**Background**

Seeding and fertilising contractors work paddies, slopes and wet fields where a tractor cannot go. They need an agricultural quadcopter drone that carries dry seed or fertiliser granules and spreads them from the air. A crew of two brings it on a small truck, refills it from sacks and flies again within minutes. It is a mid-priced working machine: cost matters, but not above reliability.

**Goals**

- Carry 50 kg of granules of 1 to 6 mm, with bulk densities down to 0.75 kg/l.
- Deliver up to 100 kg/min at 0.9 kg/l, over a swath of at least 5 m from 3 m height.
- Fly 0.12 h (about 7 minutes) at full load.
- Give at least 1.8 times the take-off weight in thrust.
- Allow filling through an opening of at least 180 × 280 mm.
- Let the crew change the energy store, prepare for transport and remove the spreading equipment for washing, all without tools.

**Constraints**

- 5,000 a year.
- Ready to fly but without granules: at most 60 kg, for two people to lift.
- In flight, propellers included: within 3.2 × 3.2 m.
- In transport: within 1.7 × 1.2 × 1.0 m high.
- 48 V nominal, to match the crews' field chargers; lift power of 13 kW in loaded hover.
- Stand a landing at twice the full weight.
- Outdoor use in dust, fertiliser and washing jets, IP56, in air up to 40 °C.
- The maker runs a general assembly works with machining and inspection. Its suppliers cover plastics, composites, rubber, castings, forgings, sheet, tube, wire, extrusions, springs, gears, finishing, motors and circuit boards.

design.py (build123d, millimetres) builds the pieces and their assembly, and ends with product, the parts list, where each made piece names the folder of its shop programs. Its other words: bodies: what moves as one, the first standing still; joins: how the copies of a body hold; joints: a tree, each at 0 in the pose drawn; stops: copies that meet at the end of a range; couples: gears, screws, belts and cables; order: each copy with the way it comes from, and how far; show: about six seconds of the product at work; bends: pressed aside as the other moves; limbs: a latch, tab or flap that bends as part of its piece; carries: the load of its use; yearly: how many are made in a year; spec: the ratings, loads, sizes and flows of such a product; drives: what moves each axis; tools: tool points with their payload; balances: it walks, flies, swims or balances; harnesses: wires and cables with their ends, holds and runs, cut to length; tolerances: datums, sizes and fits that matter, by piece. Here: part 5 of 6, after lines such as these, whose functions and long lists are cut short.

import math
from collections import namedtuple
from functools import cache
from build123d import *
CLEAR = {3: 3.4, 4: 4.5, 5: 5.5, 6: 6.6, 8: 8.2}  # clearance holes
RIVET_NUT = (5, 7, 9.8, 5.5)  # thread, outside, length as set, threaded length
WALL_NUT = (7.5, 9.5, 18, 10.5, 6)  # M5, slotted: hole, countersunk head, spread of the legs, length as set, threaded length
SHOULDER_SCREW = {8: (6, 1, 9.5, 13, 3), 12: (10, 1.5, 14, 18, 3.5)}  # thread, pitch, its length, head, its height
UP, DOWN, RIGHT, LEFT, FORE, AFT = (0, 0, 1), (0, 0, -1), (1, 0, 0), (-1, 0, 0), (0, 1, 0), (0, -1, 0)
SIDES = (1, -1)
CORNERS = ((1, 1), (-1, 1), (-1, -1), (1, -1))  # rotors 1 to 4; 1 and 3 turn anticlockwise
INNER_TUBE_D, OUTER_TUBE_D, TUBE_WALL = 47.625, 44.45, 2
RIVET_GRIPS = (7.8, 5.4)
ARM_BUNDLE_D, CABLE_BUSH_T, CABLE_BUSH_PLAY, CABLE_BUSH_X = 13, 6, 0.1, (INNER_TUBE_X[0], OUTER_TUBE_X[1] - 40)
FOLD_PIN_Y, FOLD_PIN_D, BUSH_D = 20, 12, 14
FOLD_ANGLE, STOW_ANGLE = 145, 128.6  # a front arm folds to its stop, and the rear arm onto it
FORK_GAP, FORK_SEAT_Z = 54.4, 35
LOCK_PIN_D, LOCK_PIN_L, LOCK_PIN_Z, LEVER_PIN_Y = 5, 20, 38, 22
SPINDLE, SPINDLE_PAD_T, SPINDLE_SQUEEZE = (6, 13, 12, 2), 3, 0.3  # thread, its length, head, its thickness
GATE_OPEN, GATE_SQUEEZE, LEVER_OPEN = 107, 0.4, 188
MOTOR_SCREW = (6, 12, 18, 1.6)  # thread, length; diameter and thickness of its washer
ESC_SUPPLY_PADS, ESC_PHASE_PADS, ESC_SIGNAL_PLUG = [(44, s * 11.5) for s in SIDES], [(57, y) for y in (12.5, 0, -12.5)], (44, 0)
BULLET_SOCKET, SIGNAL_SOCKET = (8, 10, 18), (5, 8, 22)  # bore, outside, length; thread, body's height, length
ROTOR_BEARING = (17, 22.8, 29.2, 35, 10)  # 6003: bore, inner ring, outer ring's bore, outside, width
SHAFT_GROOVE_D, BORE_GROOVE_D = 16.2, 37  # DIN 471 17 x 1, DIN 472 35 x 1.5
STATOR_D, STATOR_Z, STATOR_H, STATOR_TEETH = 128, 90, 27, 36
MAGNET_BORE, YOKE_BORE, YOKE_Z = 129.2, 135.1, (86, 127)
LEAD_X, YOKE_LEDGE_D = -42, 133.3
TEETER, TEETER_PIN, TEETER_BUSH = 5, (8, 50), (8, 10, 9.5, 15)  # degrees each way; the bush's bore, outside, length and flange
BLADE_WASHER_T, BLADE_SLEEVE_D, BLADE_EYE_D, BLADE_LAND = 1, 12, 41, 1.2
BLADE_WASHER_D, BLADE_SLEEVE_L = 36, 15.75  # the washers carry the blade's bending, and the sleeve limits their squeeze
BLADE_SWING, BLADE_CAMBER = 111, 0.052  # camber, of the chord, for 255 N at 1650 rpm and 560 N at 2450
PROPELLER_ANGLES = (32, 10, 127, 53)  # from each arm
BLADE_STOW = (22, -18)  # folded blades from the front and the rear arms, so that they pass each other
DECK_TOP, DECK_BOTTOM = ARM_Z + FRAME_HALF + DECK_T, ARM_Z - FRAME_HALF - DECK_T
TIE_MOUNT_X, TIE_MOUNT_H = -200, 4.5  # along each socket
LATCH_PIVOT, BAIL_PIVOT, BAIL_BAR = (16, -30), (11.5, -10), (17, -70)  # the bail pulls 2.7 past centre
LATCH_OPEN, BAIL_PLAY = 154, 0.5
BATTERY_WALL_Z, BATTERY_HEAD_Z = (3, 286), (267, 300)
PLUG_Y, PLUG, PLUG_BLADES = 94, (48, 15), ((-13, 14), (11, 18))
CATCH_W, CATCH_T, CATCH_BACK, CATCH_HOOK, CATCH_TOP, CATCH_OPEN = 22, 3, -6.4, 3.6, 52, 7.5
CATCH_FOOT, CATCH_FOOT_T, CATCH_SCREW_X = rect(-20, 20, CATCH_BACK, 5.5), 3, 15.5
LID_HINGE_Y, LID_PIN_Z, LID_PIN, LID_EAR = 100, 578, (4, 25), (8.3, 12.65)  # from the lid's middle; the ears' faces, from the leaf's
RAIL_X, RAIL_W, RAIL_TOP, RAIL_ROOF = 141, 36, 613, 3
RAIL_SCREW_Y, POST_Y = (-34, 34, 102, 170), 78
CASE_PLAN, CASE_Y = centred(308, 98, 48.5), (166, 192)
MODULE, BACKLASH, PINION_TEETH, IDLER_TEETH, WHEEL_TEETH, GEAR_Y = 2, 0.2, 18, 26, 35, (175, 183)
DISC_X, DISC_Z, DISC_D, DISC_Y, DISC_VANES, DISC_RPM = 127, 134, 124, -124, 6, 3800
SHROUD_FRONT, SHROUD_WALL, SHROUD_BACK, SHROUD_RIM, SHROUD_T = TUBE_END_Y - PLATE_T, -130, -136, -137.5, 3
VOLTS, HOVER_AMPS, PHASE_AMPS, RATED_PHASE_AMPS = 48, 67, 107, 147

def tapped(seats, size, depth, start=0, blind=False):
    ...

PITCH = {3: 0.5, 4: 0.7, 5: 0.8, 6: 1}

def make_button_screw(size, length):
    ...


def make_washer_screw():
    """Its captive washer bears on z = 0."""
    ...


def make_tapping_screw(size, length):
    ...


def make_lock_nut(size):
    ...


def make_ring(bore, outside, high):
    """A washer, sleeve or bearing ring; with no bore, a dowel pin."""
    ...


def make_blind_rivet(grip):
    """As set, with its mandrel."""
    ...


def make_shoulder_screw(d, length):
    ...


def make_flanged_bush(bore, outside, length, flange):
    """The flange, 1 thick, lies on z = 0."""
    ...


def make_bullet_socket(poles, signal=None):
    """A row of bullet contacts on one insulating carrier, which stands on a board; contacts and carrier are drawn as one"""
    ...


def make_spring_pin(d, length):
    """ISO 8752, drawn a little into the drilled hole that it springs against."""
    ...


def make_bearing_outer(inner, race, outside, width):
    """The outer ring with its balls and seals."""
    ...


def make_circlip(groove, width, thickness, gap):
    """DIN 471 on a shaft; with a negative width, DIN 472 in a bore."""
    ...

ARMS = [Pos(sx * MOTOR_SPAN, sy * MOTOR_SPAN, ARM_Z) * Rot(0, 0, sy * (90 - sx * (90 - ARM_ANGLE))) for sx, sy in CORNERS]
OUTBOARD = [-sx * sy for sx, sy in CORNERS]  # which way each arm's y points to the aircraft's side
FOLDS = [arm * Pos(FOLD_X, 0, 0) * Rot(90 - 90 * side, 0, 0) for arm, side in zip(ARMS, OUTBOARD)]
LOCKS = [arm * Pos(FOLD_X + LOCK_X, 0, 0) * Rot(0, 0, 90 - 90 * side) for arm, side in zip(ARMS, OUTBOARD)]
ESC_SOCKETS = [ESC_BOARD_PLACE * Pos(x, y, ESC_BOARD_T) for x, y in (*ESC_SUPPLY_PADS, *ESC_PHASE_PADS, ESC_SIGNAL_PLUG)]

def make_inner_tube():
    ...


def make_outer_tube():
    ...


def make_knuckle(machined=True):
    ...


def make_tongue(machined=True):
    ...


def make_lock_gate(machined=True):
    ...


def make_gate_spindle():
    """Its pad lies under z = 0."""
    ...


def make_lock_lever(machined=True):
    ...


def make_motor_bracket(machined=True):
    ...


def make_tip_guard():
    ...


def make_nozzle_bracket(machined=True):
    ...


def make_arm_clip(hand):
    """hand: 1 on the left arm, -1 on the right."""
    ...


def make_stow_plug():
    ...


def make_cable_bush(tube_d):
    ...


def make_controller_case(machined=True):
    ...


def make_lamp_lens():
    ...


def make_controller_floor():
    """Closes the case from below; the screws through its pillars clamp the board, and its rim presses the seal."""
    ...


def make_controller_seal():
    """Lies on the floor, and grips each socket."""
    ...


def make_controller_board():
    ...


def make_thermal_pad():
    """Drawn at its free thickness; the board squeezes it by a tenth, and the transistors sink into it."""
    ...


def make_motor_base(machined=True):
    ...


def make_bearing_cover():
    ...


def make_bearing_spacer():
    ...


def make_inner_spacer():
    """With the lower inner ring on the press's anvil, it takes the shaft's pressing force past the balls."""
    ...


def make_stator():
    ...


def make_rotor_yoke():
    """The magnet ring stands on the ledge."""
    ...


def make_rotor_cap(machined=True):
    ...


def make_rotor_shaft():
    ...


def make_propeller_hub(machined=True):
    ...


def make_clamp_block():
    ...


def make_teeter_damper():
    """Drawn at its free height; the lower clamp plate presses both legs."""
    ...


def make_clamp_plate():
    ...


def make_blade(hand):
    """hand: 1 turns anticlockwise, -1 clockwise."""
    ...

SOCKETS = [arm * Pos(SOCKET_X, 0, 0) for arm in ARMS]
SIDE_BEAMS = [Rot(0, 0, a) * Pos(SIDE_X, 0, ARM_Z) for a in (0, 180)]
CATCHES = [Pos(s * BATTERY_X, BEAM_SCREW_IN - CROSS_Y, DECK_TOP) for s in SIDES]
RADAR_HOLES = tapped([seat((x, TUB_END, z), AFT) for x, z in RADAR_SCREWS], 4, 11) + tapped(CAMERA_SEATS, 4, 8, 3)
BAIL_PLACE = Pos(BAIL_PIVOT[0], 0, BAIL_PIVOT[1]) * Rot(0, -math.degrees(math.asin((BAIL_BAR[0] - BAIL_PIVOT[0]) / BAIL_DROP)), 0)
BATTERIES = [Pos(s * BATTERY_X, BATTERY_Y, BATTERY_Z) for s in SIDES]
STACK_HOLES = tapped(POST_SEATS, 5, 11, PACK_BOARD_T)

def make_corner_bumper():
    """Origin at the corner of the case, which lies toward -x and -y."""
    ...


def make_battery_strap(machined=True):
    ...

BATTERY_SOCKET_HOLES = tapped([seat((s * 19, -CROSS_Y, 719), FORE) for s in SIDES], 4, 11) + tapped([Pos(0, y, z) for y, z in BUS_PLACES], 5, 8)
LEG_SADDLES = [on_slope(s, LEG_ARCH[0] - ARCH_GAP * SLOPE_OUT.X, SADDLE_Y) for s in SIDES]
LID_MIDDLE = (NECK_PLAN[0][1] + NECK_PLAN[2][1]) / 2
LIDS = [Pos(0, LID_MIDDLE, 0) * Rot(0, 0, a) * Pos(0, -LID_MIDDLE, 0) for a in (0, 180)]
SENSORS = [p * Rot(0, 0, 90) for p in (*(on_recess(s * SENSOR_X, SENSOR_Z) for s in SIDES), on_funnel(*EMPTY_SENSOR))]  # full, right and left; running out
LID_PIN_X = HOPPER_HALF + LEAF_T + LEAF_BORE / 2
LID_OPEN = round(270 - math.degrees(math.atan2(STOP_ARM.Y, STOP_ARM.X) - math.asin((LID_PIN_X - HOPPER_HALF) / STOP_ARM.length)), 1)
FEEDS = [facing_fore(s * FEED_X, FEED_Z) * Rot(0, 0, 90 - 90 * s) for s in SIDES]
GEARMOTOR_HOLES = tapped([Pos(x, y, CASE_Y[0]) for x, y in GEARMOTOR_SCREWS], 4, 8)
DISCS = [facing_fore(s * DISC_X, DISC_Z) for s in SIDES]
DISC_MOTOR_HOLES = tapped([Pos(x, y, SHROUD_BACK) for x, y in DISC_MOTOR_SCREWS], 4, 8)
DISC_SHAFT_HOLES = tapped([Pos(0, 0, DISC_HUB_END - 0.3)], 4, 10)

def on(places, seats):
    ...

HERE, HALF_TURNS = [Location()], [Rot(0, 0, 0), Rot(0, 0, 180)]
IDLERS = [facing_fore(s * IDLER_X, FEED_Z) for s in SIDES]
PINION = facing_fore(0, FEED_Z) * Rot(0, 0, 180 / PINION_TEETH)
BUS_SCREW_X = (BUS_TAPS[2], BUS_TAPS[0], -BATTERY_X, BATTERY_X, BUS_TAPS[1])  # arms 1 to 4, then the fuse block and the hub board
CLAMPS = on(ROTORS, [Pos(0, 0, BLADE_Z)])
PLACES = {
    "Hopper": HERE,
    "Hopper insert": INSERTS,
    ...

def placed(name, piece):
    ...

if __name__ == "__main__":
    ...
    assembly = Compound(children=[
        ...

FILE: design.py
        *placed("Battery head screw", make_tapping_screw(2.9, 6.5)),  # Battery head screw
        *placed("Corner bumper", make_corner_bumper()),  # Corner bumper
        *placed("Battery strap", make_battery_strap()),  # Battery strap
        *placed("Strap screw", make_tapping_screw(4.2, 13)),  # Strap screw
        *placed("Inner tube", make_inner_tube()),  # Inner tube
        *placed("Socket rivet", make_blind_rivet(RIVET_GRIPS[0])),  # Socket rivet
        *placed("Knuckle", make_knuckle()),  # Knuckle
        *placed("Knuckle rivet", make_blind_rivet(RIVET_GRIPS[1])),  # Knuckle rivet
        *placed("Fold pin", make_shoulder_screw(FOLD_PIN_D, 2 * FORK_SEAT_Z)),  # Fold pin
        *placed("Fold nut", make_lock_nut(10)),  # Fold nut
        *placed("Fold bush", make_flanged_bush(FOLD_PIN_D, BUSH_D, 9, 20)),  # Fold bush
        *placed("Lock gate", make_lock_gate()),  # Lock gate
        *placed("Gate spindle", make_gate_spindle()),  # Gate spindle
        *placed("Gate pad", make_ring(0, SPINDLE[2], -SPINDLE_PAD_T)),  # Gate pad
        *placed("Lock lever", make_lock_lever()),  # Lock lever
        *placed("Gate pin", make_spring_pin(LOCK_PIN_D, LOCK_PIN_L)),  # Gate pin
        *placed("Catch pin", make_spring_pin(LOCK_PIN_D, LOCK_PIN_L)),  # Catch pin
        *placed("Lever pin", make_spring_pin(LOCK_PIN_D, LOCK_PIN_L)),  # Lever pin
        *placed("Tongue", make_tongue()),  # Tongue
        *placed("Tongue rivet", make_blind_rivet(RIVET_GRIPS[1])),  # Tongue rivet
        *placed("Outer tube", make_outer_tube()),  # Outer tube
        *placed("Motor bracket", make_motor_bracket()),  # Motor bracket
        *placed("Tube screw", make_button_screw(4, 10)),  # Tube screw
        *placed("Tip guard", make_tip_guard()),  # Tip guard
        *placed("Tip guard screw", make_button_screw(4, 8)),  # Tip guard screw
        *placed("Nozzle bracket", make_nozzle_bracket()),  # Nozzle bracket
        *placed("Belly screw", make_button_screw(4, 8)),  # Belly screw
        *placed("Controller case", make_controller_case()),  # Controller case
        *placed("Left arm clip", make_arm_clip(1)),  # Left arm clip
        *placed("Right arm clip", make_arm_clip(-1)),  # Right arm clip
        *placed("Stow plug", make_stow_plug()),  # Stow plug
        *placed("Stow plug screw", make_button_screw(4, 10)),  # Stow plug screw
        *placed("Root cable bush", make_cable_bush(INNER_TUBE_D)),  # Root cable bush
        *placed("Tip cable bush", make_cable_bush(OUTER_TUBE_D)),  # Tip cable bush
        *placed("Controller screw", make_button_screw(4, 10)),  # Controller screw
        *placed("Lamp lens", make_lamp_lens()),  # Lamp lens
        *placed("Thermal pad", make_thermal_pad()),  # Thermal pad
        *placed("Controller board", make_controller_board()),  # Controller board
        *placed("Supply socket", make_bullet_socket(ESC_SUPPLY_PADS, ESC_SIGNAL_PLUG)),  # Supply socket
        *placed("Phase socket", make_bullet_socket(ESC_PHASE_PADS)),  # Phase socket
        *placed("Controller floor", make_controller_floor()),  # Controller floor
        *placed("Controller floor screw", make_button_screw(3, 25)),  # Controller floor screw
        *placed("Controller seal", make_controller_seal()),  # Controller seal
        *placed("Motor base", make_motor_base()),  # Motor base
        *placed("Motor screw, thread lock", make_washer_screw()),  # Motor screw, thread lock
        *placed("Rotor bearing outer", make_bearing_outer(*ROTOR_BEARING[1:])),  # Rotor bearing outer
        *placed("Rotor bearing inner", make_ring(*ROTOR_BEARING[:2], ROTOR_BEARING[4])),  # Rotor bearing inner
        *placed("Bearing spacer", make_bearing_spacer()),  # Bearing spacer
        *placed("Inner spacer", make_inner_spacer()),  # Inner spacer
        *placed("Bore circlip", make_circlip(BORE_GROOVE_D, -3.4, 1.5, 6.8)),  # Bore circlip
        *placed("Shaft circlip", make_circlip(SHAFT_GROOVE_D, 2.3, 1, 3.3)),  # Shaft circlip
        *placed("Bearing cover", make_bearing_cover()),  # Bearing cover
        *placed("Bearing cover screw", make_button_screw(3, 8)),  # Bearing cover screw
        *placed("Stator", make_stator()),  # Stator
        *placed("Magnet ring", make_ring(MAGNET_BORE, YOKE_BORE - 0.1, STATOR_H)),  # Magnet ring
        *placed("Rotor yoke", make_rotor_yoke()),  # Rotor yoke
        *placed("Rotor cap", make_rotor_cap()),  # Rotor cap
        *placed("Rotor shaft", make_rotor_shaft()),  # Rotor shaft
        *placed("Propeller hub", make_propeller_hub()),  # Propeller hub
        *placed("Hub screw, thread lock", make_button_screw(5, 12)),  # Hub screw, thread lock
        *placed("Clamp block", make_clamp_block()),  # Clamp block
        *placed("Clamp plate", make_clamp_plate()),  # Clamp plate
        *placed("Clamp screw", make_button_screw(5, 12)),  # Clamp screw
        *placed("Teeter bush", make_flanged_bush(*TEETER_BUSH)),  # Teeter bush
        *placed("Teeter pin", make_shoulder_screw(*TEETER_PIN)),  # Teeter pin
        *placed("Teeter nut", make_lock_nut(6)),  # Teeter nut
        *placed("Teeter damper", make_teeter_damper()),  # Teeter damper

        *placed("Propeller blade CCW", make_blade(1)),  # Propeller blade CCW
        *placed("Propeller blade CW", make_blade(-1)),  # Propeller blade CW
        *placed("Pivot washer", make_ring(BLADE_SLEEVE_D + 0.2, BLADE_WASHER_D, BLADE_WASHER_T)),  # Pivot washer
        *placed("Pivot sleeve", make_ring(CLEAR[8], BLADE_SLEEVE_D, BLADE_SLEEVE_L)),  # Pivot sleeve
        *placed("Pivot bolt", make_button_screw(8, 40)),  # Pivot bolt
        *placed("Pivot nut", make_lock_nut(8)),  # Pivot nut
    ])


# Pieces

NYLON, CASTING, TUBE, PROFILE, SHEET = "PA6-GF30", "aluminium A380", "aluminium 6061-T6", "aluminium 6063-T6", "aluminium 5052-H32"
SPONGE = "foam"  # closed-cell EPDM
BLACK, GREY, DARK, RED, RED_PAINT = "#2b2a31 paint", "#38363f paint", "#2e2d34 plastic", "#d8263c plastic", "#c62236 paint"
LIFT_MOTOR = "frameless brushless outrunner motor 128 x 27, 78 rpm/V, 48 V 4000 W, sensorless"
FEED_MOTOR = "brushless planetary gear motor 52 mm, 7:1, 48 V 240 W, with Hall encoder, CAN driver and sensor input, IP67"
DISC_MOTOR = f"brushless motor 66 mm, 48 V 200 W at {DISC_RPM} rpm, with Hall encoder and CAN driver, IP67"
CELLS = "13S lithium polymer battery stack 48 V 20 Ah 960 Wh, with M5 terminal posts, fuse link, and a header for its cell taps and thermistors"
GATE_SPINDLE = "clamping spindle M6 x 13 with locking patch and bonded polyurethane pad 12 x 3, 95 Shore A"
BLADE = "folding propeller blade 55 inch, {}, continuous carbon fibre in epoxy on a foam core, balanced in pairs, for 2800 rpm"


def made(folder, material, finish=DARK, **more):
    return {"folder": folder, "material": material, "finish": finish, **more}


def standard(name, finish="stainless steel"):
    return {"bought": name, "finish": finish}


def at(place, *local):
    return [round(v, 3) for v in (place * Pos(*(local or (0, 0, 0)))).position]


def way(place, direction=UP):
    return [round(v, 6) for v in (place * Pos(*direction)).position - place.position]


def unit(name, material, finish, grams, holes=(), **more):
    threads = [{"male": False, "d": h.tap, "pitch": PITCH[h.tap], "from": at(h.seat, 0, 0, -h.start), "to": at(h.seat, 0, 0, -h.start - h.depth)} for h in holes]
    return {"bought": name, "material": material, "finish": finish, "grams": grams, "threads": threads, **more}


def shoulder_screw(d, length, grams):
    thread, pitch, thread_length, *_ = SHOULDER_SCREW[d]
    threads = [{"male": True, "d": thread, "pitch": pitch, "from": [0, 0, 0], "to": [0, 0, -thread_length]}]
    return unit(f"shoulder screw {d} x {length}, M{thread}, low head, hardened stainless", "stainless steel", "stainless steel", grams, threads=threads)


def blind_rivet(length, grams):
    return unit(f"blind rivet 4.8 x {length}, dome, aluminium, grip {length - 6} to {length - 4}", "aluminium AlMg3.5", "aluminium", grams, set=True)


def round_socket(kind, grams):
    return unit(f"{kind} socket for board mounting, IP67", "brass", "nickel", grams)


def spring_pin(d, grams):
    return unit(f"slotted spring pin ISO 8752 {d} x 20, heavy duty, stainless", "stainless spring steel", "stainless steel", grams)


wall_nut = unit("slotted rivet nut M5 for plastic walls, countersunk and knurled, grip 0.5-4.5, stainless", "stainless steel", "stainless steel", 3.6, tapped(HERE, 5, WALL_NUT[4], WALL_NUT[3] - WALL_NUT[4]), set=True)
rivet_nut = unit("blind rivet nut M5, thin countersunk head, sheet 0.5-3, steel", "zinc steel", "zinc steel", 1.6, tapped(HERE, 5, RIVET_NUT[3], RIVET_NUT[2] - RIVET_NUT[3]))

PIECES = {
    "Hopper": made("hopper", "HDPE", "white plastic"),
    "Hopper insert": wall_nut,
    "Hopper lid": made("hopper_lid", "PP"),
    "Lid hinge": made("lid_hinge", "stainless steel 304", "stainless steel"),
    "Lid hinge screw": standard("ISO7380 M5x12"),
    "Lid rivet": standard("RIVET 4x25"),
    "Lid clip": made("lid_clip", "stainless spring steel 301", "stainless steel", flexible=True),
    "Lid clip screw": standard("ISO7380 M5x12"),
    "Right rail": made("right_rail", CASTING, BLACK),
    "Left rail": made("left_rail", CASTING, BLACK),
    "Rail screw": standard("ISO7380 M5x14"),
    "Locating post": made("locating_post", NYLON),
    "Post pad": made("post_pad", "rubber EPDM", "black rubber"),
    "Post screw": standard("ISO7380 M5x14"),
    "Latch keeper": made("latch_keeper", PROFILE, BLACK),
    "Keeper screw": standard("ISO7380 M5x20"),
    "Keeper nut": standard("ISO7040 M5"),
    "Right leg": made("right_leg", TUBE, GREY),
    "Left leg": made("left_leg", TUBE, GREY),
    "Leg bolt": standard("ISO7380 M5x45"),
    "Leg nut": standard("ISO7040 M5"),
    "Leg saddle": made("leg_saddle", NYLON),
    "Leg clamp": made("leg_clamp", NYLON),
    "Saddle screw": standard("ISO7380 M5x20"),
    "Trough": made("trough", NYLON),
    "Trough seal": made("trough_seal", SPONGE, "black rubber"),
    "Trough screw": standard("ISO7380 M5x14"),
    "Feed screw": made("feed_screw", "PA6"),
    "Feed shaft": made("feed_shaft", "stainless steel 303", "stainless steel"),
    "Feed wheel": made("feed_wheel", NYLON),
    "Cross pin": spring_pin(3, 0.7),
    "Idler gear": made("idler_gear", NYLON),
    "Idler pin": standard("ISO2338 8x28"),
    "Feed pinion": made("feed_pinion", "stainless steel 303", "stainless steel"),
    "Gear case": made("gear_case", NYLON),
    "Gear case screw": standard("TAPPING 4.2x13"),
    "Gear cover": made("gear_cover", NYLON),
    "Gear cover screw": standard("TAPPING 4.2x13"),
    "Shaft seal": unit("double lip seal 12 x 22 x 7, NBR", "rubber NBR", "black rubber", 4),
    "Feed bearing outer": standard("BEARING 6801"),
    "Feed bearing inner": standard("BEARING 6801"),
    "Feed motor": unit(FEED_MOTOR, "aluminium", BLACK, 620, GEARMOTOR_HOLES),
    "Feed motor shaft": unit(FEED_MOTOR, "steel", "steel", 21),
    "Feed motor screw": standard("ISO7380 M4x8"),
    "Shroud plate": made("shroud_plate", SHEET, BLACK),
    "Outlet bush": unit("flanged polymer plain bearing 12 x 14 x 6, dry running", "PA66 with solid lubricant", "dark grey plastic", 0.6),
    "Shroud nut": standard("CLINCH M4"),
    "Shroud plate screw": standard("TAPPING 4.2x13"),
    "Disc shroud": made("disc_shroud", NYLON),
    "Shroud screw": standard("ISO7380 M4x8"),
    "Disc motor": unit(DISC_MOTOR, "aluminium", BLACK, 330, DISC_MOTOR_HOLES),
    "Disc motor shaft": unit(DISC_MOTOR, "steel", "steel", 12, DISC_SHAFT_HOLES),
    "Disc motor screw": standard("ISO7380 M4x8"),
    "Spreading disc": made("spreading_disc", NYLON),
    "Disc washer": unit("large washer ISO7093 M4, 12 x 1, stainless", "stainless steel", "stainless steel", 0.8),
    "Disc screw, thread lock": standard("ISO7380 M4x8"),
    "Connector clip": made("connector_clip", "PA6"),
    "Inline connector": unit("sealed latching inline connector pair, 4 poles, 10 A, IP67", "PA6", "black plastic", 25),
    "Control cover": made("control_cover", "PC-ABS V0"),
    "Control gasket": made("control_gasket", SPONGE, "black rubber"),
    "Spreader board": made("spreader_board", "FR4", "green"),
    "Payload socket": round_socket("M17 4-pole 26 A", 20),
    "Motor socket": round_socket("M12 power 4-pole 63 V 16 A", 10),
    "Sensor socket": round_socket("M8 3-pole", 4),
    "Spreader board screw": standard("TAPPING 2.9x6.5"),
    "Level sensor": unit("capacitive level sensor 5 V 10 mA, IP67", "ABS", "black plastic", 12),
    "Wall screw": standard("ISO7380 M5x14"),
    "Lower deck": made("lower_deck", SHEET, BLACK),
    "Upper deck": made("upper_deck", SHEET, BLACK),
    "Lower deck screw, thread lock": standard("ISO7380 M5x12"),
    "Upper deck screw, thread lock": standard("ISO7380 M5x12"),
    "Lower beam screw, thread lock": standard("ISO7380 M5x8"),
    "Upper beam screw, thread lock": standard("ISO7380 M5x8"),
    "Socket floor screw, thread lock": standard("ISO7380 M4x8"),
    "Deck grommet": unit("rubber grommet, hole 20, bore 15", "rubber EPDM", "black rubber", 2),
    "Tie mount": unit("self-adhesive cable tie mount 19 x 19", "PA6", "black plastic", 0.8),
    "Side beam": made("side_beam", PROFILE, BLACK),
    "Front beam": made("front_beam", PROFILE, BLACK),
    "Nose cable bush": made("nose_cable_bush", "rubber EPDM", "black rubber"),
    "Rear beam": made("rear_beam", PROFILE, BLACK),
    "Beam rivet nut": rivet_nut,
    "Arm socket": made("arm_socket", CASTING, BLACK),
    "Side cover": made("side_cover", NYLON),
    "Side cover screw": standard("ISO7380 M4x8"),
    "Antenna": unit("helical RTK and data link antenna, flanged, with coax lead", "ASA", DARK, 40),
    "Blanking cap": made("blanking_cap", NYLON),
    "Antenna screw": standard("ISO7380 M4x8"),
    "Handle shell": made("handle_shell", NYLON),
    "Handle shell screw": standard("TAPPING 4.2x13"),
    "Nut bar": made("nut_bar", TUBE, "aluminium"),
    "Handle screw": standard("ISO7380 M5x12"),
    "Canopy": made("canopy", "ASA"),
    "Canopy gasket": made("canopy_gasket", SPONGE, "black rubber"),
    "Canopy nut": standard("CLINCH M4"),
    "Canopy screw": standard("ISO7380 M4x8"),
    "Nose tub": made("nose_tub", NYLON),
    "Nose tub screw": standard("ISO7380 M5x16"),
    "Nose tub nut": standard("ISO7040 M5"),
    "Hood": made("hood", "ASA", RED),
    "Hood insert": standard("INSERT M4x6", "brass"),
    "Hood cheek screw": standard("ISO7380 M4x8"),
    "Hood screw": standard("TAPPING 4.2x13"),
    "Radar": unit("4D imaging radar, 1.5 to 80 m, 12 V 10 W, IPX6K", "PC", DARK, 480, RADAR_HOLES),
    "Radar screw": standard("ISO7380 M4x12"),
    "Camera unit": unit("twin camera and terrain radar module, 12 V 5 W, IPX6K", "PC", DARK, 170),
    "Camera screw": standard("ISO7380 M4x8"),
    "Flight computer": unit("sealed autopilot with IMU, dual RTK receiver, 2.4 GHz control and video link, 4G modem and two CAN ports, 1 GHz, 12 V 12 W", "aluminium", "aluminium", 280),
    "Computer screw": standard("TAPPING 4.2x13"),
    "Nose guard": made("nose_guard", TUBE, RED_PAINT),
    "Nose guard screw": standard("ISO7380 M5x20"),
    "Latch base": made("latch_base", CASTING, BLACK),
    "Latch screw": standard("ISO7380 M5x14"),
    "Latch lever": made("latch_lever", CASTING, BLACK),
    "Latch rivet": standard("RIVET 5x36"),
    "Latch spring washer": standard("DIN137 M5"),
    "Latch bail": made("latch_bail", "stainless steel 304", "stainless steel"),
    "Bail rivet": standard("RIVET 5x63"),
    "Battery cradle": made("battery_cradle", NYLON),
    "Cradle screw": standard("ISO7380 M5x16"),
    "Cradle nut": standard("ISO7040 M5"),
    "Right corner guard": made("right_corner_guard", "PA6"),
    "Left corner guard": made("left_corner_guard", "PA6"),
    "Corner guard screw": standard("TAPPING 2.9x9.5"),
    "Battery socket": unit("blade battery socket 60 V 300 A with bus terminals and two data contacts on a lead", "PA6-GF30 V0", "black plastic", 130, BATTERY_SOCKET_HOLES),
    "Battery socket screw": standard("ISO7380 M4x12"),
    "Battery catch": made("battery_catch", "PA6"),
    "Battery catch screw": standard("ISO7380 M4x12"),
    "Bus bar": made("bus_bar", "copper", "tin"),
    "Bus nut": standard("CLINCH M5"),
    "Bus screw": standard("ISO7380 M5x10"),
    "Fuse block": unit("sealed two-way fuse block for an M5 terminal, with leads and replaceable fuses of 25 A and 5 A, 80 V, breaking 3 kA", "PA6-GF30 V0", "black plastic", 40),
    "Hub board": made("hub_board", "FR4", "green"),
    "Standoff": standard("STANDOFF M3x10"),
    "Hub board screw": standard("ISO7380 M3x8"),
    "Battery base": made("battery_base", "PC-ABS V0", "grey plastic"),
    "Cell pad": made("cell_pad", SPONGE, "black rubber"),
    "Cell stack": unit(CELLS, "lithium polymer", "dark grey plastic", 5850, STACK_HOLES),
    "Pack board": made("pack_board", "FR4", "green"),
    "Terminal screw": standard("ISO7380 M5x10"),
    "Battery plug": unit("blade battery plug 60 V 300 A with two data contacts, flanged, for board mounting", "PA6-GF30 V0", "black plastic", 60),
    "Battery plug screw": standard("TAPPING 2.9x9.5"),
    "Battery button": unit("sealed push button 12 mm with green lamp, for board mounting, 12 V 50 mA, IP67", "PA6", "black plastic", 2),
    "Battery wall": made("battery_wall", SHEET, "aluminium"),
    "Battery base screw": standard("TAPPING 2.9x9.5"),
    "Battery head": made("battery_head", "PC-ABS V0", "#b4b5bb plastic"),
    "Battery head screw": standard("TAPPING 2.9x6.5"),
    "Corner bumper": made("corner_bumper", "rubber EPDM", "black rubber"),
    "Battery strap": made("battery_strap", "PA6"),
    "Strap screw": standard("TAPPING 4.2x13"),
    "Inner tube": made("inner_tube", TUBE, GREY),
    "Socket rivet": blind_rivet(12, 1.4),
    "Knuckle": made("knuckle", CASTING, BLACK),
    "Knuckle rivet": blind_rivet(10, 1.2),
    "Fold pin": shoulder_screw(FOLD_PIN_D, 2 * FORK_SEAT_Z, 76),
    "Fold nut": standard("ISO7040 M10"),
    "Fold bush": unit("flanged composite bush 12 x 14 x 9, flange 20", "mild steel strip with sintered bronze and PTFE lining", "tin-plated steel", 4.1),
    "Lock gate": made("lock_gate", CASTING, BLACK),
    "Gate spindle": unit(GATE_SPINDLE, "stainless steel", "stainless steel", 4.4, threads=[{"male": True, "d": 6, "pitch": PITCH[6], "from": [0, 0, SPINDLE[3]], "to": [0, 0, SPINDLE[3] + SPINDLE[1]]}]),
    "Gate pad": unit(GATE_SPINDLE, "rubber, polyurethane", "black rubber", 0.4),
    "Lock lever": made("lock_lever", CASTING, RED_PAINT),
    "Gate pin": spring_pin(LOCK_PIN_D, 1.8),
    "Catch pin": spring_pin(LOCK_PIN_D, 1.8),
    "Lever pin": spring_pin(LOCK_PIN_D, 1.8),
    "Tongue": made("tongue", CASTING, BLACK),
    "Tongue rivet": blind_rivet(10, 1.2),
    "Outer tube": made("outer_tube", TUBE, GREY),
    "Motor bracket": made("motor_bracket", CASTING, BLACK),
    "Tube screw": standard("ISO7380 M4x10"),
    "Tip guard": made("tip_guard", "PA6", RED),
    "Tip guard screw": standard("ISO7380 M4x8"),
    "Nozzle bracket": made("nozzle_bracket", NYLON),
    "Belly screw": standard("ISO7380 M4x8"),
    "Controller case": made("controller_case", CASTING, BLACK),
    "Left arm clip": made("left_arm_clip", NYLON),
    "Right arm clip": made("right_arm_clip", NYLON),
    "Stow plug": made("stow_plug", "rubber EPDM", "black rubber"),
    "Stow plug screw": standard("ISO7380 M4x10"),
    "Root cable bush": made("root_cable_bush", "rubber EPDM", "black rubber"),
    "Tip cable bush": made("tip_cable_bush", "rubber EPDM", "black rubber"),
    "Controller screw": standard("ISO7380 M4x10"),
    "Lamp lens": made("lamp_lens", "PC", "white plastic"),
    "Thermal pad": made("thermal_pad", "silicone", "grey rubber"),
    "Controller board": made("controller_board", "FR4", "green"),
    "Supply socket": unit("hybrid socket for board mounting: two gold-plated 8 mm bullet contacts, 170 A, and an M5 3-pole insert", "PA6-GF30 V0", "black plastic", 15),
    "Phase socket": unit("3-pole socket for board mounting: gold-plated 8 mm bullet contacts, 170 A", "PA6-GF30 V0", "black plastic", 19),
    "Controller floor": made("controller_floor", "PBT-GF30 V0"),
    "Controller floor screw": standard("ISO7380 M3x25"),
    "Controller seal": made("controller_seal", SPONGE, "black rubber"),
    "Motor base": made("motor_base", CASTING, BLACK),
    "Motor screw, thread lock": unit("button head screw M6x12 with captive washer 18 x 1.6, stainless A2-70", "stainless steel", "stainless steel", 6.6,
                                     threads=[{"male": True, "d": MOTOR_SCREW[0], "pitch": PITCH[MOTOR_SCREW[0]], "from": [0, 0, 0], "to": [0, 0, MOTOR_SCREW[3] - MOTOR_SCREW[1]]}]),
    "Rotor bearing outer": standard("BEARING 6003"),
    "Rotor bearing inner": standard("BEARING 6003"),
    "Bearing spacer": made("bearing_spacer", TUBE, "aluminium"),
    "Inner spacer": made("inner_spacer", TUBE, "aluminium"),
    "Bore circlip": unit("bore circlip DIN 472 35 x 1.5", "spring steel", "blackened steel", 3.5, flexible=True),
    "Shaft circlip": unit("shaft circlip DIN 471 17 x 1", "spring steel", "blackened steel", 0.8, flexible=True),
    "Bearing cover": made("bearing_cover", SHEET, "aluminium"),
    "Bearing cover screw": standard("ISO7380 M3x8"),
    "Stator": unit(LIFT_MOTOR, "electrical steel", "copper", 900),
    "Magnet ring": unit(LIFT_MOTOR, "neodymium", "nickel", 200),
    "Rotor yoke": made("rotor_yoke", "mild steel S235", GREY),
    "Rotor cap": made("rotor_cap", CASTING, BLACK),
    "Rotor shaft": made("rotor_shaft", "alloy steel 42CrMo4", "nickel"),
    "Propeller hub": made("propeller_hub", CASTING, BLACK),
    "Hub screw, thread lock": standard("ISO7380 M5x12"),
    "Clamp block": made("clamp_block", TUBE, BLACK),
    "Clamp plate": made("clamp_plate", TUBE, BLACK),
    "Clamp screw": standard("ISO7380 M5x12"),
    "Teeter bush": unit("flanged composite bush 8 x 10 x 9.5, flange 15", "mild steel strip with sintered bronze and PTFE lining", "tin-plated steel", 2.8),
    "Teeter pin": shoulder_screw(*TEETER_PIN, 24),
    "Teeter nut": standard("ISO7040 M6"),
    "Teeter damper": made("teeter_damper", "rubber EPDM", "black rubber"),
    "Propeller blade CCW": unit(BLADE.format("anticlockwise"), "carbon fibre epoxy", "#3a3f52 plastic", 245),
    "Propeller blade CW": unit(BLADE.format("clockwise"), "carbon fibre epoxy", "#3a3f52 plastic", 245),
    "Pivot washer": unit(f"PTFE washer 12.2 x {BLADE_WASHER_D} x 1", "PTFE", "white plastic", 2),
    "Pivot sleeve": unit(f"spacer sleeve 8.2 x 12 x {BLADE_SLEEVE_L}, stainless", "stainless steel", "stainless steel", 7.5),
    "Pivot bolt": standard("ISO7380 M8x40"),
    "Pivot nut": standard("ISO7040 M8"),
}


def every(*names):
    return [f"{name}-{k + 1}" for name in names for k in range(len(PLACES[name]))]


def share(k, of, *names):
    """The copies that belong to the k-th of so many like assemblies."""
    return [copy for name in names for n in [len(PLACES[name]) // of] for copy in every(name)[k * n:(k + 1) * n]]


def place_of(copy):
    name, _, number = copy.rpartition("-")
    return PLACES[name][int(number) - 1]


CLIPS, CORNER_GUARDS = ("Left arm clip", "Right arm clip"), ("Right corner guard", "Left corner guard")
PORT_SOCKETS = ("Payload socket", "Motor socket", "Sensor socket")


def rear_only(k, *names):
    return [every(*names)[k - 2]] if k > 1 else []


def blades_of(k):
    return share(k // 2, 2, "Propeller blade CW" if k % 2 else "Propeller blade CCW")


def all_of(kind, count, value):
    return {f"{kind} {k + 1}": value for k in range(count)}


def joined(first, second, how):
    a, b = every(first), every(second)
    return [[copy, b[k * len(b) // len(a)], how] for k, copy in enumerate(a)]


# Machine screws with no lock nut are fitted with thread lock, and decks, beams and sockets with sealant in their seams.
JOINS = [join for row in (
    ("Hopper insert", "Hopper", "crimp"), ("Battery plug", "Pack board", "solder"), ("Battery button", "Pack board", "solder"),
    ("Hood insert", "Nose tub", "press"), ("Canopy nut", "Upper deck", "press"), ("Standoff", "Lower deck", "press"), ("Bus nut", "Bus bar", "press"), ("Shroud nut", "Shroud plate", "press"),
    ("Feed screw", "Feed shaft", "overmould"), ("Cross pin", "Feed shaft", "press"), ("Idler pin", "Gear case", "press"),
    ("Feed pinion", "Feed motor shaft", "glue"), ("Shaft seal", "Gear case", "press"), ("Feed bearing inner", "Feed shaft", "press"), ("Inline connector", "Connector clip", "snap"),
    ("Cell pad", "Battery base", "glue"), ("Inner tube", "Arm socket", "glue"), ("Inner tube", "Knuckle", "glue"), ("Outer tube", "Tongue", "glue"),
    ("Outer tube", "Motor bracket", "glue"), ("Fold bush", "Tongue", "press"), ("Gate pin", "Knuckle", "press"), ("Catch pin", "Knuckle", "press"),
    ("Lever pin", "Lock lever", "press"), ("Lamp lens", "Controller case", "glue"), ("Rotor bearing outer", "Motor base", "press"), ("Rotor bearing inner", "Rotor shaft", "press"),
    ("Stator", "Motor base", "glue"), ("Magnet ring", "Rotor yoke", "glue"), ("Rotor cap", "Rotor yoke", "glue"), ("Rotor shaft", "Rotor cap", "press"),
    ("Thermal pad", "Controller case", "glue"), ("Tie mount", "Lower deck", "glue"), ("Root cable bush", "Inner tube", "glue"), ("Tip cable bush", "Outer tube", "glue"),
    ("Beam rivet nut", "Side beam", "crimp"), ("Teeter bush", "Clamp block", "press"), ("Teeter damper", "Propeller hub", "glue"), ("Outlet bush", "Shroud plate", "press"), ("Post pad", "Locating post", "glue"),
    ("Trough seal", "Trough", "glue"), ("Control gasket", "Control cover", "glue"), ("Canopy gasket", "Upper deck", "glue"), ("Nose cable bush", "Front beam", "glue"), ("Controller seal", "Controller floor", "glue"),
    ("Supply socket", "Controller board", "solder"), ("Phase socket", "Controller board", "solder"), *((name, "Spreader board", "solder") for name in PORT_SOCKETS),
) for join in joined(*row)] + [[copy, ("Gear case-1", "Gear cover-1")[k % 2], "press"] for k, copy in enumerate(every("Feed bearing outer"))]
JOINS += [[copy, f"Battery {('base', 'head')[k // 4 % 2]}-{k // 8 + 1}", "glue"] for k, copy in enumerate(every("Corner bumper"))]
JOINS += [[copy, "Control cover-1", "glue"] for copy in every(*PORT_SOCKETS)]  # bedded in sealant

# Bodies, joints and drives

BODIES = {"spreader": ["Hopper-1"], "platform": every(
    "Lower deck", "Upper deck", "Lower deck screw, thread lock", "Upper deck screw, thread lock", "Lower beam screw, thread lock", "Upper beam screw, thread lock", "Socket floor screw, thread lock",
    "Canopy nut", "Bus nut", "Latch spring washer", "Deck grommet", "Tie mount", "Side beam", "Front beam", "Rear beam", "Beam rivet nut", "Arm socket", "Side cover", "Side cover screw",
    "Antenna", "Blanking cap", "Antenna screw", "Handle shell", "Handle shell screw", "Nut bar", "Handle screw", "Canopy", "Canopy screw", "Nose tub", "Nose tub screw", "Hood", "Hood insert", "Hood cheek screw", "Hood screw",
    "Radar", "Radar screw", "Camera unit", "Camera screw", "Flight computer", "Computer screw", "Nose guard", "Nose guard screw", "Latch base", "Latch screw", "Latch rivet", "Battery cradle",
    "Cradle screw", *CORNER_GUARDS, "Corner guard screw", "Battery socket", "Battery socket screw", "Bus bar", "Bus screw", "Hub board", "Standoff", "Hub board screw", "Inner tube",
    "Knuckle", "Fold pin", "Fold nut", "Gate pin", "Catch pin", "Root cable bush", "Socket rivet", "Knuckle rivet", "Nose cable bush", "Canopy gasket", "Nose tub nut", "Cradle nut", "Battery catch",
    "Battery catch screw", "Fuse block")}
# The latches draw the platform onto the posts' pads, and in flight their bails carry the module; the payload plug is pulled before it is lifted off.
# A bail hangs plumb as its lever opens, which "after" gives as a turn of its own
JOINTS = [{"name": "lift off", "type": "slide", "on": "spreader", "moves": "platform", "at": [RAIL_X, POST_Y, DECK_BOTTOM], "axis": UP, "range": [0, 180], "comes_out": True, "holds_by": "hand",
           "after": all_of("latch", 2, LATCH_OPEN) | all_of("bail", 2, -LATCH_OPEN)}]
BLADES_STOWED = {f"rotor {k + 1}": 90 - angle - OUTBOARD[k] * BLADE_STOW[k // 2] for k, angle in enumerate(PROPELLER_ANGLES)} | {f"blade {k + 1}": 86 * SIDES[k % 2] for k in range(8)}
STOPS, COUPLES, DRIVES, LIMBS = [], [], [], []
BENDS = [list(pair) for pair in zip(every("Lid clip", "Stow plug"), every("Hopper lid", *CLIPS[::-1]))]


def hinge(name, parent, copies, place, axis=UP, **more):
    BODIES[name] = copies
    JOINTS.append({"name": name, "type": "hinge", "on": parent, "moves": name, "at": at(place), "axis": way(place, axis), **more})


def stop(joint, angle, *between):
    STOPS.append({"joint": joint, "at": angle, "between": between})


hinge("feed pinion", "spreader", every("Feed pinion", "Feed motor shaft"), PINION * Pos(0, 0, CASE_Y[0]))
DRIVES.append({"joint": "feed pinion", "by": every("Feed motor", "Feed motor shaft"), "rated": 2.4, "peak": 5.2, "speed": 6 * 500 * WHEEL_TEETH / PINION_TEETH})
for k, n in enumerate((1, 2)):
    hinge(f"idler {n}", "spreader", [f"Idler gear-{n}"], IDLERS[k] * Pos(0, 0, GEAR_Y[1]))
    hinge(f"feed screw {n}", "spreader", share(k, 2, "Feed screw", "Feed shaft", "Feed wheel", "Cross pin", "Feed bearing inner"), FEEDS[k] * Pos(0, 0, GEAR_Y[1]))
    COUPLES.append({"follows": f"idler {n}", "drive": "feed pinion", "ratio": -PINION_TEETH / IDLER_TEETH, "between": [f"Idler gear-{n}", "Feed pinion-1"]})
    COUPLES.append({"follows": f"feed screw {n}", "drive": f"idler {n}", "ratio": -IDLER_TEETH / WHEEL_TEETH, "between": [f"Feed wheel-{n}", f"Idler gear-{n}"]})
    hinge(f"disc {n}", "spreader", share(k, 2, "Spreading disc", "Disc motor shaft", "Disc washer", "Disc screw, thread lock"), DISCS[k] * Pos(0, 0, SHROUD_BACK))
    DRIVES.append({"joint": f"disc {n}", "by": share(k, 2, "Disc motor", "Disc motor shaft"), "rated": 0.5, "peak": 1, "speed": 6 * DISC_RPM})
    hinge(f"lid {n}", "spreader", share(k, 2, "Hopper lid", "Lid rivet"), LIDS[k] * Pos(LID_PIN_X, LID_MIDDLE + LID_HINGE_Y, LID_PIN_Z), FORE, range=[0, LID_OPEN], holds_by="hand")
    for angle in (0, LID_OPEN):
        stop(f"lid {n}", angle, f"Hopper lid-{n}", "Hopper-1")
    hinge(f"latch {n}", "platform", share(k, 2, "Latch lever", "Bail rivet"), SIDE_BEAMS[k] * Pos(LATCH_PIVOT[0], 0, LATCH_PIVOT[1]), FORE, range=[0, LATCH_OPEN], after={f"bail {n}": -LATCH_OPEN},
          holds_by=[f"Latch spring washer-{2 * n}", f"Latch lever-{n}"])
    stop(f"latch {n}", 0, f"Latch lever-{n}", f"Latch base-{n}")
    hinge(f"bail {n}", f"latch {n}", [f"Latch bail-{n}"], SIDE_BEAMS[k] * BAIL_PLACE, FORE, slack=True)
    BODIES[f"battery {n}"] = share(k, 2, "Battery base", "Cell pad", "Cell stack", "Pack board", "Terminal screw", "Battery plug", "Battery plug screw", "Battery button", "Battery wall", "Battery base screw",
                                   "Battery head", "Battery head screw", "Corner bumper", "Battery strap", "Strap screw")
    LIMBS.append({"name": f"catch {n}", "of": f"Battery catch-{n}", "box": [[-CATCH_W, CATCH_BACK - CATCH_HOOK - 1, CATCH_FOOT_T + 2.5], [CATCH_W, 0, CATCH_TOP + 1]],
                  "at": at(CATCHES[k], 0, CATCH_BACK + CATCH_T / 2, CATCH_FOOT_T + 2.5), "axis": LEFT, "range": [0, CATCH_OPEN]})
    JOINTS.append({"name": f"battery {n}", "type": "slide", "on": "platform", "moves": f"battery {n}", "at": at(BATTERIES[k], 0, PLUG_Y, BATTERY_HEAD_Z[0]), "axis": UP, "range": [0, 280], "comes_out": True,
                   "after": {f"catch {n}": CATCH_OPEN}, "holds_by": "hand"})  # freed of its catch it is lifted by its strap, and sinks back if let go
    stop(f"battery {n}", 0, *share(k, 2, "Battery plug", "Battery socket"))
for k, n in enumerate((1, 2, 3, 4)):
    outer_arm = share(k, 4, "Tongue", "Fold bush", "Outer tube", "Motor bracket", "Tube screw", "Tip guard", "Tip guard screw", "Belly screw", "Controller case", "Controller screw", "Lamp lens",
                      "Thermal pad", "Controller board", "Controller floor", "Controller floor screw", "Motor base", "Motor screw, thread lock", "Rotor bearing outer", "Bearing spacer", "Bore circlip",
                      "Bearing cover", "Bearing cover screw", "Stator", "Tip cable bush", "Tongue rivet", "Supply socket", "Phase socket", "Controller seal")
    outer_arm += rear_only(k, "Nozzle bracket") + rear_only(k, *CLIPS) + share(k, 2, "Stow plug", "Stow plug screw")
    hinge(f"gate {n}", "platform", share(k, 4, "Lock gate", "Gate spindle", "Gate pad"), LOCKS[k] * Pos(0, 0, -LOCK_PIN_Z), LEFT, range=[-GATE_SQUEEZE, GATE_OPEN], after={f"lever {n}": LEVER_OPEN}, holds_by="hand")
    hinge(f"lever {n}", f"gate {n}", share(k, 4, "Lock lever", "Lever pin"), LOCKS[k] * Pos(0, LEVER_PIN_Y, LOCK_PIN_Z), LEFT, range=[0, LEVER_OPEN], after={f"gate {n}": -GATE_SQUEEZE},
          holds_by=share(k, 4, "Lock lever", "Catch pin"))
    others_outward = {f"rotor {m}": BLADES_STOWED[f"rotor {m}"] + 180 for m in (1, 2, 3, 4) if m != n}
    hinge(f"arm {n}", "platform", outer_arm, FOLDS[k] * Pos(0, FOLD_PIN_Y, 0), range=[0, FOLD_ANGLE], after={f"lever {n}": LEVER_OPEN, f"gate {n}": GATE_OPEN} | BLADES_STOWED | others_outward,
          holds_by=share(k, 4, "Gate pad", "Tongue"))
    for angle in (0, FOLD_ANGLE):
        stop(f"arm {n}", angle, *share(k, 4, "Tongue", "Knuckle"))
    hinge(f"rotor {n}", f"arm {n}", share(k, 4, "Rotor shaft", "Rotor bearing inner", "Shaft circlip", "Magnet ring", "Rotor yoke", "Rotor cap", "Propeller hub", "Hub screw, thread lock", "Inner spacer",
                                          "Teeter pin", "Teeter nut", "Teeter damper"), ARMS[k] * Pos(0, 0, STATOR_Z))
    damper, lower_plate, _ = share(k, 4, "Teeter damper", "Clamp plate")
    hinge(f"teeter {n}", f"rotor {n}", share(k, 4, "Clamp block", "Teeter bush", "Clamp plate", "Clamp screw", "Pivot washer", "Pivot sleeve", "Pivot bolt", "Pivot nut"), CLAMPS[k], FORE,
          range=[-TEETER, TEETER], holds_by=[damper, lower_plate])
    for s in SIDES:
        stop(f"teeter {n}", s * TEETER, lower_plate, f"Propeller hub-{n}")
    DRIVES.append({"joint": f"rotor {n}", "by": share(k, 4, "Stator", "Magnet ring"), "rated": 18, "peak": 36, "speed": 6 * 2450})
    for j, blade in enumerate(blades_of(k)):
        hinge(f"blade {2 * k + j + 1}", f"teeter {n}", [blade], place_of(blade), range=[-BLADE_SWING, BLADE_SWING], holds_by=[share(2 * k + j, 8, "Pivot washer")[0], blade])

# Order of assembly

FAR = 400


def put(copies, direction=UP, travel=FAR):
    return [{"put": [copy], "from": list(direction), "travel": travel} for copy in ([copies] if isinstance(copies, str) else copies)]


def together(copies, direction=UP, travel=FAR):
    return [{"put": list(copies), "from": list(direction), "travel": travel}]


def along(copies, direction=UP, travel=70):
    """Each comes in along an axis of its own; those that come the same way share a step."""
    ways = {}
    for copy in copies:
        ways.setdefault(tuple(way(place_of(copy), direction)), []).append(copy)
    return [step for direction, alike in ways.items() for step in together(alike, direction, travel)]


def by_path(copy, *moves):
    return [{"put": [copy], "path": [list(move) for move in moves]}]


def group(name, *steps):
    return [{"group": name, "steps": [step for some in steps for step in some]}]


def bearing(name, n, direction):
    return together([f"{name} outer-{n}", f"{name} inner-{n}"], direction)


def feeder_steps():
    screws, plates, discs = [], [], []
    for k, n in enumerate((1, 2)):
        own = lambda *names: share(k, 2, *names)
        screws += group(f"screw {n}", put(own("Feed shaft", "Feed screw"), AFT)) + put(f"@screw {n}", AFT) + put(own("Feed wheel"), FORE) + by_path(f"Cross pin-{n}", (-22 * SIDES[k], 0, 0), (0, 60, 0))
        plates += group(f"plate {n}", put(own("Shroud plate")), along(own("Shroud nut", "Outlet bush"))) + put(f"@plate {n}", AFT)
        discs += group(f"disc {n}", put(own("Disc shroud")), together(own("Disc motor", "Disc motor shaft"), AFT), along(own("Disc motor screw"), travel=100),
                       put(own("Spreading disc", "Disc washer", "Disc screw, thread lock"), FORE)) + put(f"@disc {n}", AFT)
    return group("feeder", put("Gear case-1"), put(every("Shaft seal"), AFT), bearing("Feed bearing", 1, FORE), bearing("Feed bearing", 3, FORE), together(every("Feed motor", "Feed motor shaft"), AFT),
                 along(every("Feed motor screw")), put(every("Feed pinion", "Idler pin", "Idler gear"), FORE), screws, bearing("Feed bearing", 2, FORE), bearing("Feed bearing", 4, FORE),
                 put("Gear cover-1", FORE), along(every("Gear cover screw")), put("Trough-1", AFT), put(every("Trough seal")), along(every("Gear case screw"), travel=FAR), plates,
                 along(every("Shroud plate screw")), discs, along(every("Shroud screw"), travel=150))


def spreader_steps():
    rails, legs, lids = [], [], []
    for k, (hand, side) in enumerate(zip(("Right", "Left"), SIDES)):
        own, n, out = lambda *names: share(k, 2, *names), k + 1, (side, 0, 0)
        legs += along(own("Leg saddle")) + by_path(f"{hand} leg-1", [7 * v for v in way(LEG_SADDLES[k])], (45 * side, 0, 0), (0, 0, 25), (FAR * side, 0, 0)) + along(own("Leg clamp"))
        nuts = [by_path(nut, [12 * v for v in way(place_of(nut))], (0, 0, -60)) for nut in own("Keeper nut")]
        rails += group(f"rail {n}", put(f"{hand} rail-1"), put(own("Latch keeper"), out), along(own("Keeper screw")), *nuts) + put(f"@rail {n}")
        lids += group(f"lid {n}", put(own("Hopper lid", "Lid hinge"), DOWN), along(own("Lid rivet"))) + put(f"@lid {n}")
    control = group("control", put("Spreader board-1"), along(every(*PORT_SOCKETS)), put("Control cover-1", AFT), along(every("Spreader board screw")), put("Control gasket-1", FORE))
    wall_screws = every("Wall screw")
    return (put("Hopper-1") + along(every("Hopper insert")) + along(every("Level sensor")) + along(wall_screws[-len(SENSORS):]) + feeder_steps() + put("@feeder", DOWN) + along(every("Trough screw"))
            + legs + along(every("Saddle screw")) + rails + along(every("Rail screw"), travel=100) + along(every("Leg bolt")) + along(every("Leg nut"), travel=30)
            + put(every("Locating post", "Post pad")) + along(every("Post screw")) + lids + along(every("Lid hinge screw")) + along(every("Lid clip")) + along(every("Lid clip screw"))
            + control + put(["@control", "Connector clip-1"], AFT) + along(wall_screws[:-len(SENSORS)]) + put(every("Inline connector"), AFT))


def frame_steps():
    roots = []
    for k, arm in enumerate(ARMS):
        own = lambda *names: share(k, 4, *names)
        roots += group(f"root {k + 1}", put(own("Inner tube", "Knuckle"), way(arm, RIGHT)), put(own("Root cable bush", "Arm socket"), way(arm, LEFT)), along(own("Socket rivet", "Knuckle rivet")),
                       along(own("Side cover")), along(own("Side cover screw")), put(every("Antenna", "Blanking cap")[k]), along(own("Antenna screw"))) + put(f"@root {k + 1}")
    bars = [step for k in range(2) for step in group(f"bar {k + 1}", put(f"Bus bar-{k + 1}"), along(share(k, 2, "Bus nut"))) + put(f"@bar {k + 1}")]
    cradle = group("cradle", put("Battery cradle-1"), put(every(*CORNER_GUARDS)), along(every("Corner guard screw"))) + put("@cradle", AFT)
    power = group("power", put("Rear beam-1"), put(every("Battery socket"), AFT), along(every("Battery socket screw")), cradle, along(every("Cradle screw")), *(by_path(nut, (0, -40, 0), (0, 0, 200)) for nut in every("Cradle nut")),
                  bars, along(share(1, 2, "Bus screw")), put("Fuse block-1"), along(share(0, 2, "Bus screw")))
    nose = group("nose", put("Nose tub-1"), along(every("Hood insert")), put("Radar-1", FORE), *(by_path(screw, (0, -30, 0), (0, 0, 150)) for screw in every("Radar screw")),
                 put(every("Front beam", "Nose cable bush"), AFT), along(every("Nose tub screw")), *(by_path(nut, (0, 30, 0), (0, 0, 150)) for nut in every("Nose tub nut")),
                 put("Camera unit-1", DOWN), along(every("Camera screw")), put("Flight computer-1"), along(every("Computer screw"), travel=150))
    return (put(every("Lower deck", "Deck grommet", "Tie mount")) + along(every("Standoff"), DOWN) + put("Hub board-1") + along(every("Hub board screw")) + roots + power + put("@power") + nose + put("@nose") + put(every("Side beam")) + along(every("Beam rivet nut"))
            + along(every("Lower deck screw, thread lock", "Lower beam screw, thread lock", "Socket floor screw, thread lock")) + put("Nose guard-1", DOWN) + along(every("Nose guard screw")))


def cover_steps():
    handles = []
    for k in range(2):
        shells = share(k, 2, "Handle shell")
        handles += group(f"handle {k + 1}", put(shells[0]), put([f"Nut bar-{k + 1}", shells[1]], LEFT), along(share(k, 2, "Handle shell screw"))) + put(f"@handle {k + 1}")
    return (group("top", put("Upper deck-1"), along(every("Canopy nut")), handles, along(every("Handle screw"))) + put("@top") + along(every("Upper deck screw, thread lock", "Upper beam screw, thread lock"), travel=150)
            + put(every("Battery catch")) + along(every("Battery catch screw")) + put(every("Canopy gasket", "Canopy")) + along(every("Canopy screw"), travel=150) + put("Hood-1") + along(every("Hood cheek screw", "Hood screw")))


def latch_steps(k):
    own, side = lambda *names: share(k, 2, *names), (RIGHT, LEFT)[k]
    return (group(f"latch {k + 1}", put(own("Latch base", "Latch lever", "Latch spring washer"), side), along(own("Latch rivet")), put(own("Latch bail"), side), along(own("Bail rivet"), travel=120))
            + by_path(f"@latch {k + 1}", (0.25 * side[0], 0, 0), (0, 0, -6), (60 * side[0], 0, 0)) + along(own("Latch screw")))


def arm_steps(k):
    own, n, out = lambda *names: share(k, 4, *names), k + 1, way(ARMS[k], RIGHT)
    bell = group(f"bell {n}", put(own("Rotor yoke", "Magnet ring", "Rotor cap", "Rotor shaft", "Propeller hub")), along(own("Hub screw, thread lock")), put(own("Teeter damper")))
    motor = group(f"motor {n}", put(own("Motor base")), bearing("Rotor bearing", 2 * k + 1, UP), put(own("Bearing spacer", "Inner spacer")), bearing("Rotor bearing", 2 * k + 2, UP), put(own("Bore circlip", "Stator")),
                  bell, put(f"@bell {n}"), put(own("Shaft circlip", "Bearing cover"), DOWN), along(own("Bearing cover screw")))
    board = group(f"board {n}", put(own("Controller board")), along(own("Supply socket", "Phase socket")))
    floor = group(f"floor {n}", put(own("Controller floor", "Controller seal")))
    controller = group(f"controller {n}", put(own("Controller case", "Lamp lens")), board, floor, put([*own("Thermal pad"), f"@board {n}", f"@floor {n}"], DOWN), along(own("Controller floor screw")))
    arm = group(f"arm {n}", put(own("Tongue")), along(own("Fold bush")), put(own("Outer tube", "Tip cable bush", "Motor bracket"), out), along(own("Tube screw", "Tongue rivet")),
                motor, put(f"@motor {n}"), along(own("Motor screw, thread lock")), put(own("Tip guard"), out), along(own("Tip guard screw")),
                put(rear_only(k, "Nozzle bracket"), DOWN), along(own("Belly screw")), along(share(k, 2, "Stow plug")), along(share(k, 2, "Stow plug screw")))
    lock = group(f"lock {n}", put(own("Lock gate")), along(own("Gate spindle", "Gate pad"), DOWN))
    return (arm + put(f"@arm {n}", way(FOLDS[k], FORE)) + put(own("Fold pin")) + along(own("Fold nut")) + lock + put(f"@lock {n}", way(LOCKS[k], FORE), 80) + put(own("Lock lever"))
            + put(own("Gate pin", "Lever pin", "Catch pin"), out, 60) + controller + put(f"@controller {n}") + along(rear_only(k, *CLIPS)) + along(own("Controller screw")))


def propeller_steps(k):
    own = lambda *names: share(k, 4, *names)
    washers, plates = own("Pivot washer"), own("Clamp plate")
    return (group(f"propeller {k + 1}", put(own("Clamp block")), along(own("Teeter bush")), put(plates[:1], DOWN), put(own("Pivot sleeve") + washers[1::2] + blades_of(k) + washers[::2] + plates[1:]),
                  along(own("Clamp screw", "Pivot bolt")), along(own("Pivot nut"))) + put(f"@propeller {k + 1}") + along(own("Teeter pin", "Teeter nut"), travel=120))

def battery_steps(k):
    own, n = lambda *names: share(k, 2, *names), k + 1
    board = group(f"pack board {n}", put(own("Pack board", "Battery button")), put(own("Battery plug"), DOWN))
    return group(f"battery {n}", put(own("Battery base", "Cell pad")), along(own("Battery wall"), FORE, 150), along(own("Battery base screw")), put(own("Cell stack")), board, put(f"@pack board {n}"),
                 along(own("Terminal screw")), put(own("Battery head", "Battery strap")), along(own("Battery head screw", "Strap screw", "Battery plug screw")), along(own("Corner bumper"), DOWN)) + put(f"@battery {n}")


ORDER = (spreader_steps() + group("platform", frame_steps(), *map(arm_steps, range(4)), cover_steps())
         + put("@platform") + latch_steps(0) + latch_steps(1) + [step for k in range(4) for step in propeller_steps(k)] + battery_steps(0) + battery_steps(1))


# Wiring
# 48 V, 285 A in loaded hover: two batteries in parallel, each with its fuse and electronic switch, through their sockets to the bus bars.
#   Each lift motor: its sealed controller, plugged onto two AWG8 wires from the bus bars, a CAN lead from the hub board and three AWG6 phase leads; sensorless, no brake.
#   A phase takes 107 A in hover, 147 A at rated and 294 A at peak torque; each of a switch's six transistors then loses 0.6, 1.1 and 4.5 W in conduction.
#   Spreader, 17 A: 25 A fuse on the plus bar, hub board, payload cable, spreader board; the feed motor and the two disc motors (drivers and Hall encoders built in) on a 10 A fuse each.
# 12 V, 2.3 A: 5 A fuse on the plus bar, converter on the hub board, for the flight computer, which feeds the radar, the cameras and the two antennas.
# 5 V, 20 mA: converter on the spreader board, for the two upper level sensors; the feed motor's driver feeds and reads the one at the outlet.
# Data: one CAN bus for the four controllers, another (AUX) for the batteries and the spreader; single-pair Ethernet from the cameras; each antenna's lead carries RTK and radio.
# Stop: the flight computer disarms all drivers over CAN, and each battery's button opens its switch.


def socket_on(board, ref):
    return {"board": board, "ref": ref}


def end_on(copy, by, spot, out, **more):
    return {"on": copy, "by": by, "at": list(spot), "out": list(out), **more}


def plug_on(copy, by, length, **more):
    """In a socket that stands on a board."""
    return end_on(copy, by, at(place_of(copy), 0, 0, length), way(place_of(copy)), **more)


def bus_rings(k, out):
    screws = every("Bus screw")[k::len(BUS_SCREW_X)]
    return {name: end_on(screw, "ring M5", at(place_of(screw)), out, row=UP) for name, screw in zip(("plus", "minus"), screws)}


def cable(kind, d, start, end, *cores):
    return {"kind": kind, "d": d, "from": start, "to": end, "cores": [[net, str(k + 1), str(k + 1), colour, amps] for k, (net, colour, amps) in enumerate(cores)]}


def pair(first, second):
    return (first, "white", 0.05), (second, "blue", 0.05)


CAN, AUX = pair("CANH", "CANL"), (("AUXH", "yellow", 0.05), ("AUXL", "green", 0.05))


def supply_and_bus(net, amps, bus=CAN):
    return (net, "red", amps), ("GND", "black", amps), *bus


def lead(name, after, start, end, via, kind, d, *cores):
    """A harness that is one cable."""
    return {"name": name, "after": after, "ends": {"a": start, "b": end}, "runs": [["a", *via, "b"]], "cables": [cable(kind, d, "a", "b", *cores)]}


def bushed(harness, spot):
    return harness | {"holds": {"bush": {"by": "Nose cable bush-1", "at": spot, "along": FORE}}}


def arm_harnesses(k):
    n, arm, (sx, sy) = k + 1, ARMS[k], CORNERS[k]
    poles, outward = on([arm], ESC_SOCKETS), way(arm, RIGHT)
    bullets = [end_on(f"{name} socket-{n}", "bullet", at(pole, 0, 0, BULLET_SOCKET[2]), way(pole), amps=170, mm2=16, keyed="coloured sleeves")
               for name, pole in zip(["Supply"] * 2 + ["Phase"] * 3, poles)]
    signal = end_on(f"Supply socket-{n}", "M5 3", at(poles[-1], 0, 0, SIGNAL_SOCKET[2]), way(poles[-1]))
    plus, minus, bus = FEED_LENGTHS[sy]
    tie = {"tie": f"Tie mount-{n}", "at": at(PLACES["Tie mount"][k], 0, 0, TIE_MOUNT_H + ARM_BUNDLE_D / 2), "along": outward}
    feed = {"name": f"Arm {n}", "after": f"Fold nut-{n}",
            "ends": bus_rings(k, (0.5 * sx, 0.87, 0)) | {"hub": socket_on("Hub board-1", f"J{k + 4}"), "in": bullets[0], "return": bullets[1], "bus": signal},
            "holds": {name: {"by": f"{name.capitalize()} cable bush-{n}", "at": at(arm, x + CABLE_BUSH_T / 2, 0, 0), "along": outward} for name, x in zip(("root", "tip"), CABLE_BUSH_X)} | {"deck": tie},
            "runs": [["plus", plus, "deck"], ["minus", minus, "deck"], ["hub", bus, "deck"], ["deck", 172, at(SOCKETS[k], TIE_MOUNT_X + 45, 0, -4), "root"], ["root", 660, at(FOLDS[k], 0, 6, 0), "tip"],
                     ["tip", 90, "in"], ["tip", 90, "return"], ["tip", 80, "bus"]],
            "wires": [["+48V", "plus.1", "in.1", "AWG8 red silicone", HOVER_AMPS], ["GND", "minus.1", "return.1", "AWG8 black silicone", HOVER_AMPS]],
            "cables": [cable("3x0.12 screened robot cable", 3.4, "hub", "bus", (f"RETURN{n}>GND", "black", 0.05), *CAN)]}
    phases = {"name": f"Motor {n}", "after": f"Fold nut-{n}",
              "ends": {"motor": end_on(f"Stator-{n}", "lead", at(arm, LEAD_X, 0, STATOR_Z), DOWN, row=way(arm, FORE), pitch=8)} | dict(zip("UVW", bullets[2:])),
              "runs": [["motor", 139, at(arm, -36, 9 * (j - 1), 30), at(arm, -66, 9 * (j - 1), 0), phase] for j, phase in enumerate("UVW")],
              "wires": [[phase, f"motor.{j + 1}", f"{phase}.1", "AWG6 black silicone", PHASE_AMPS] for j, phase in enumerate("UVW")]}
    return [feed, phases]
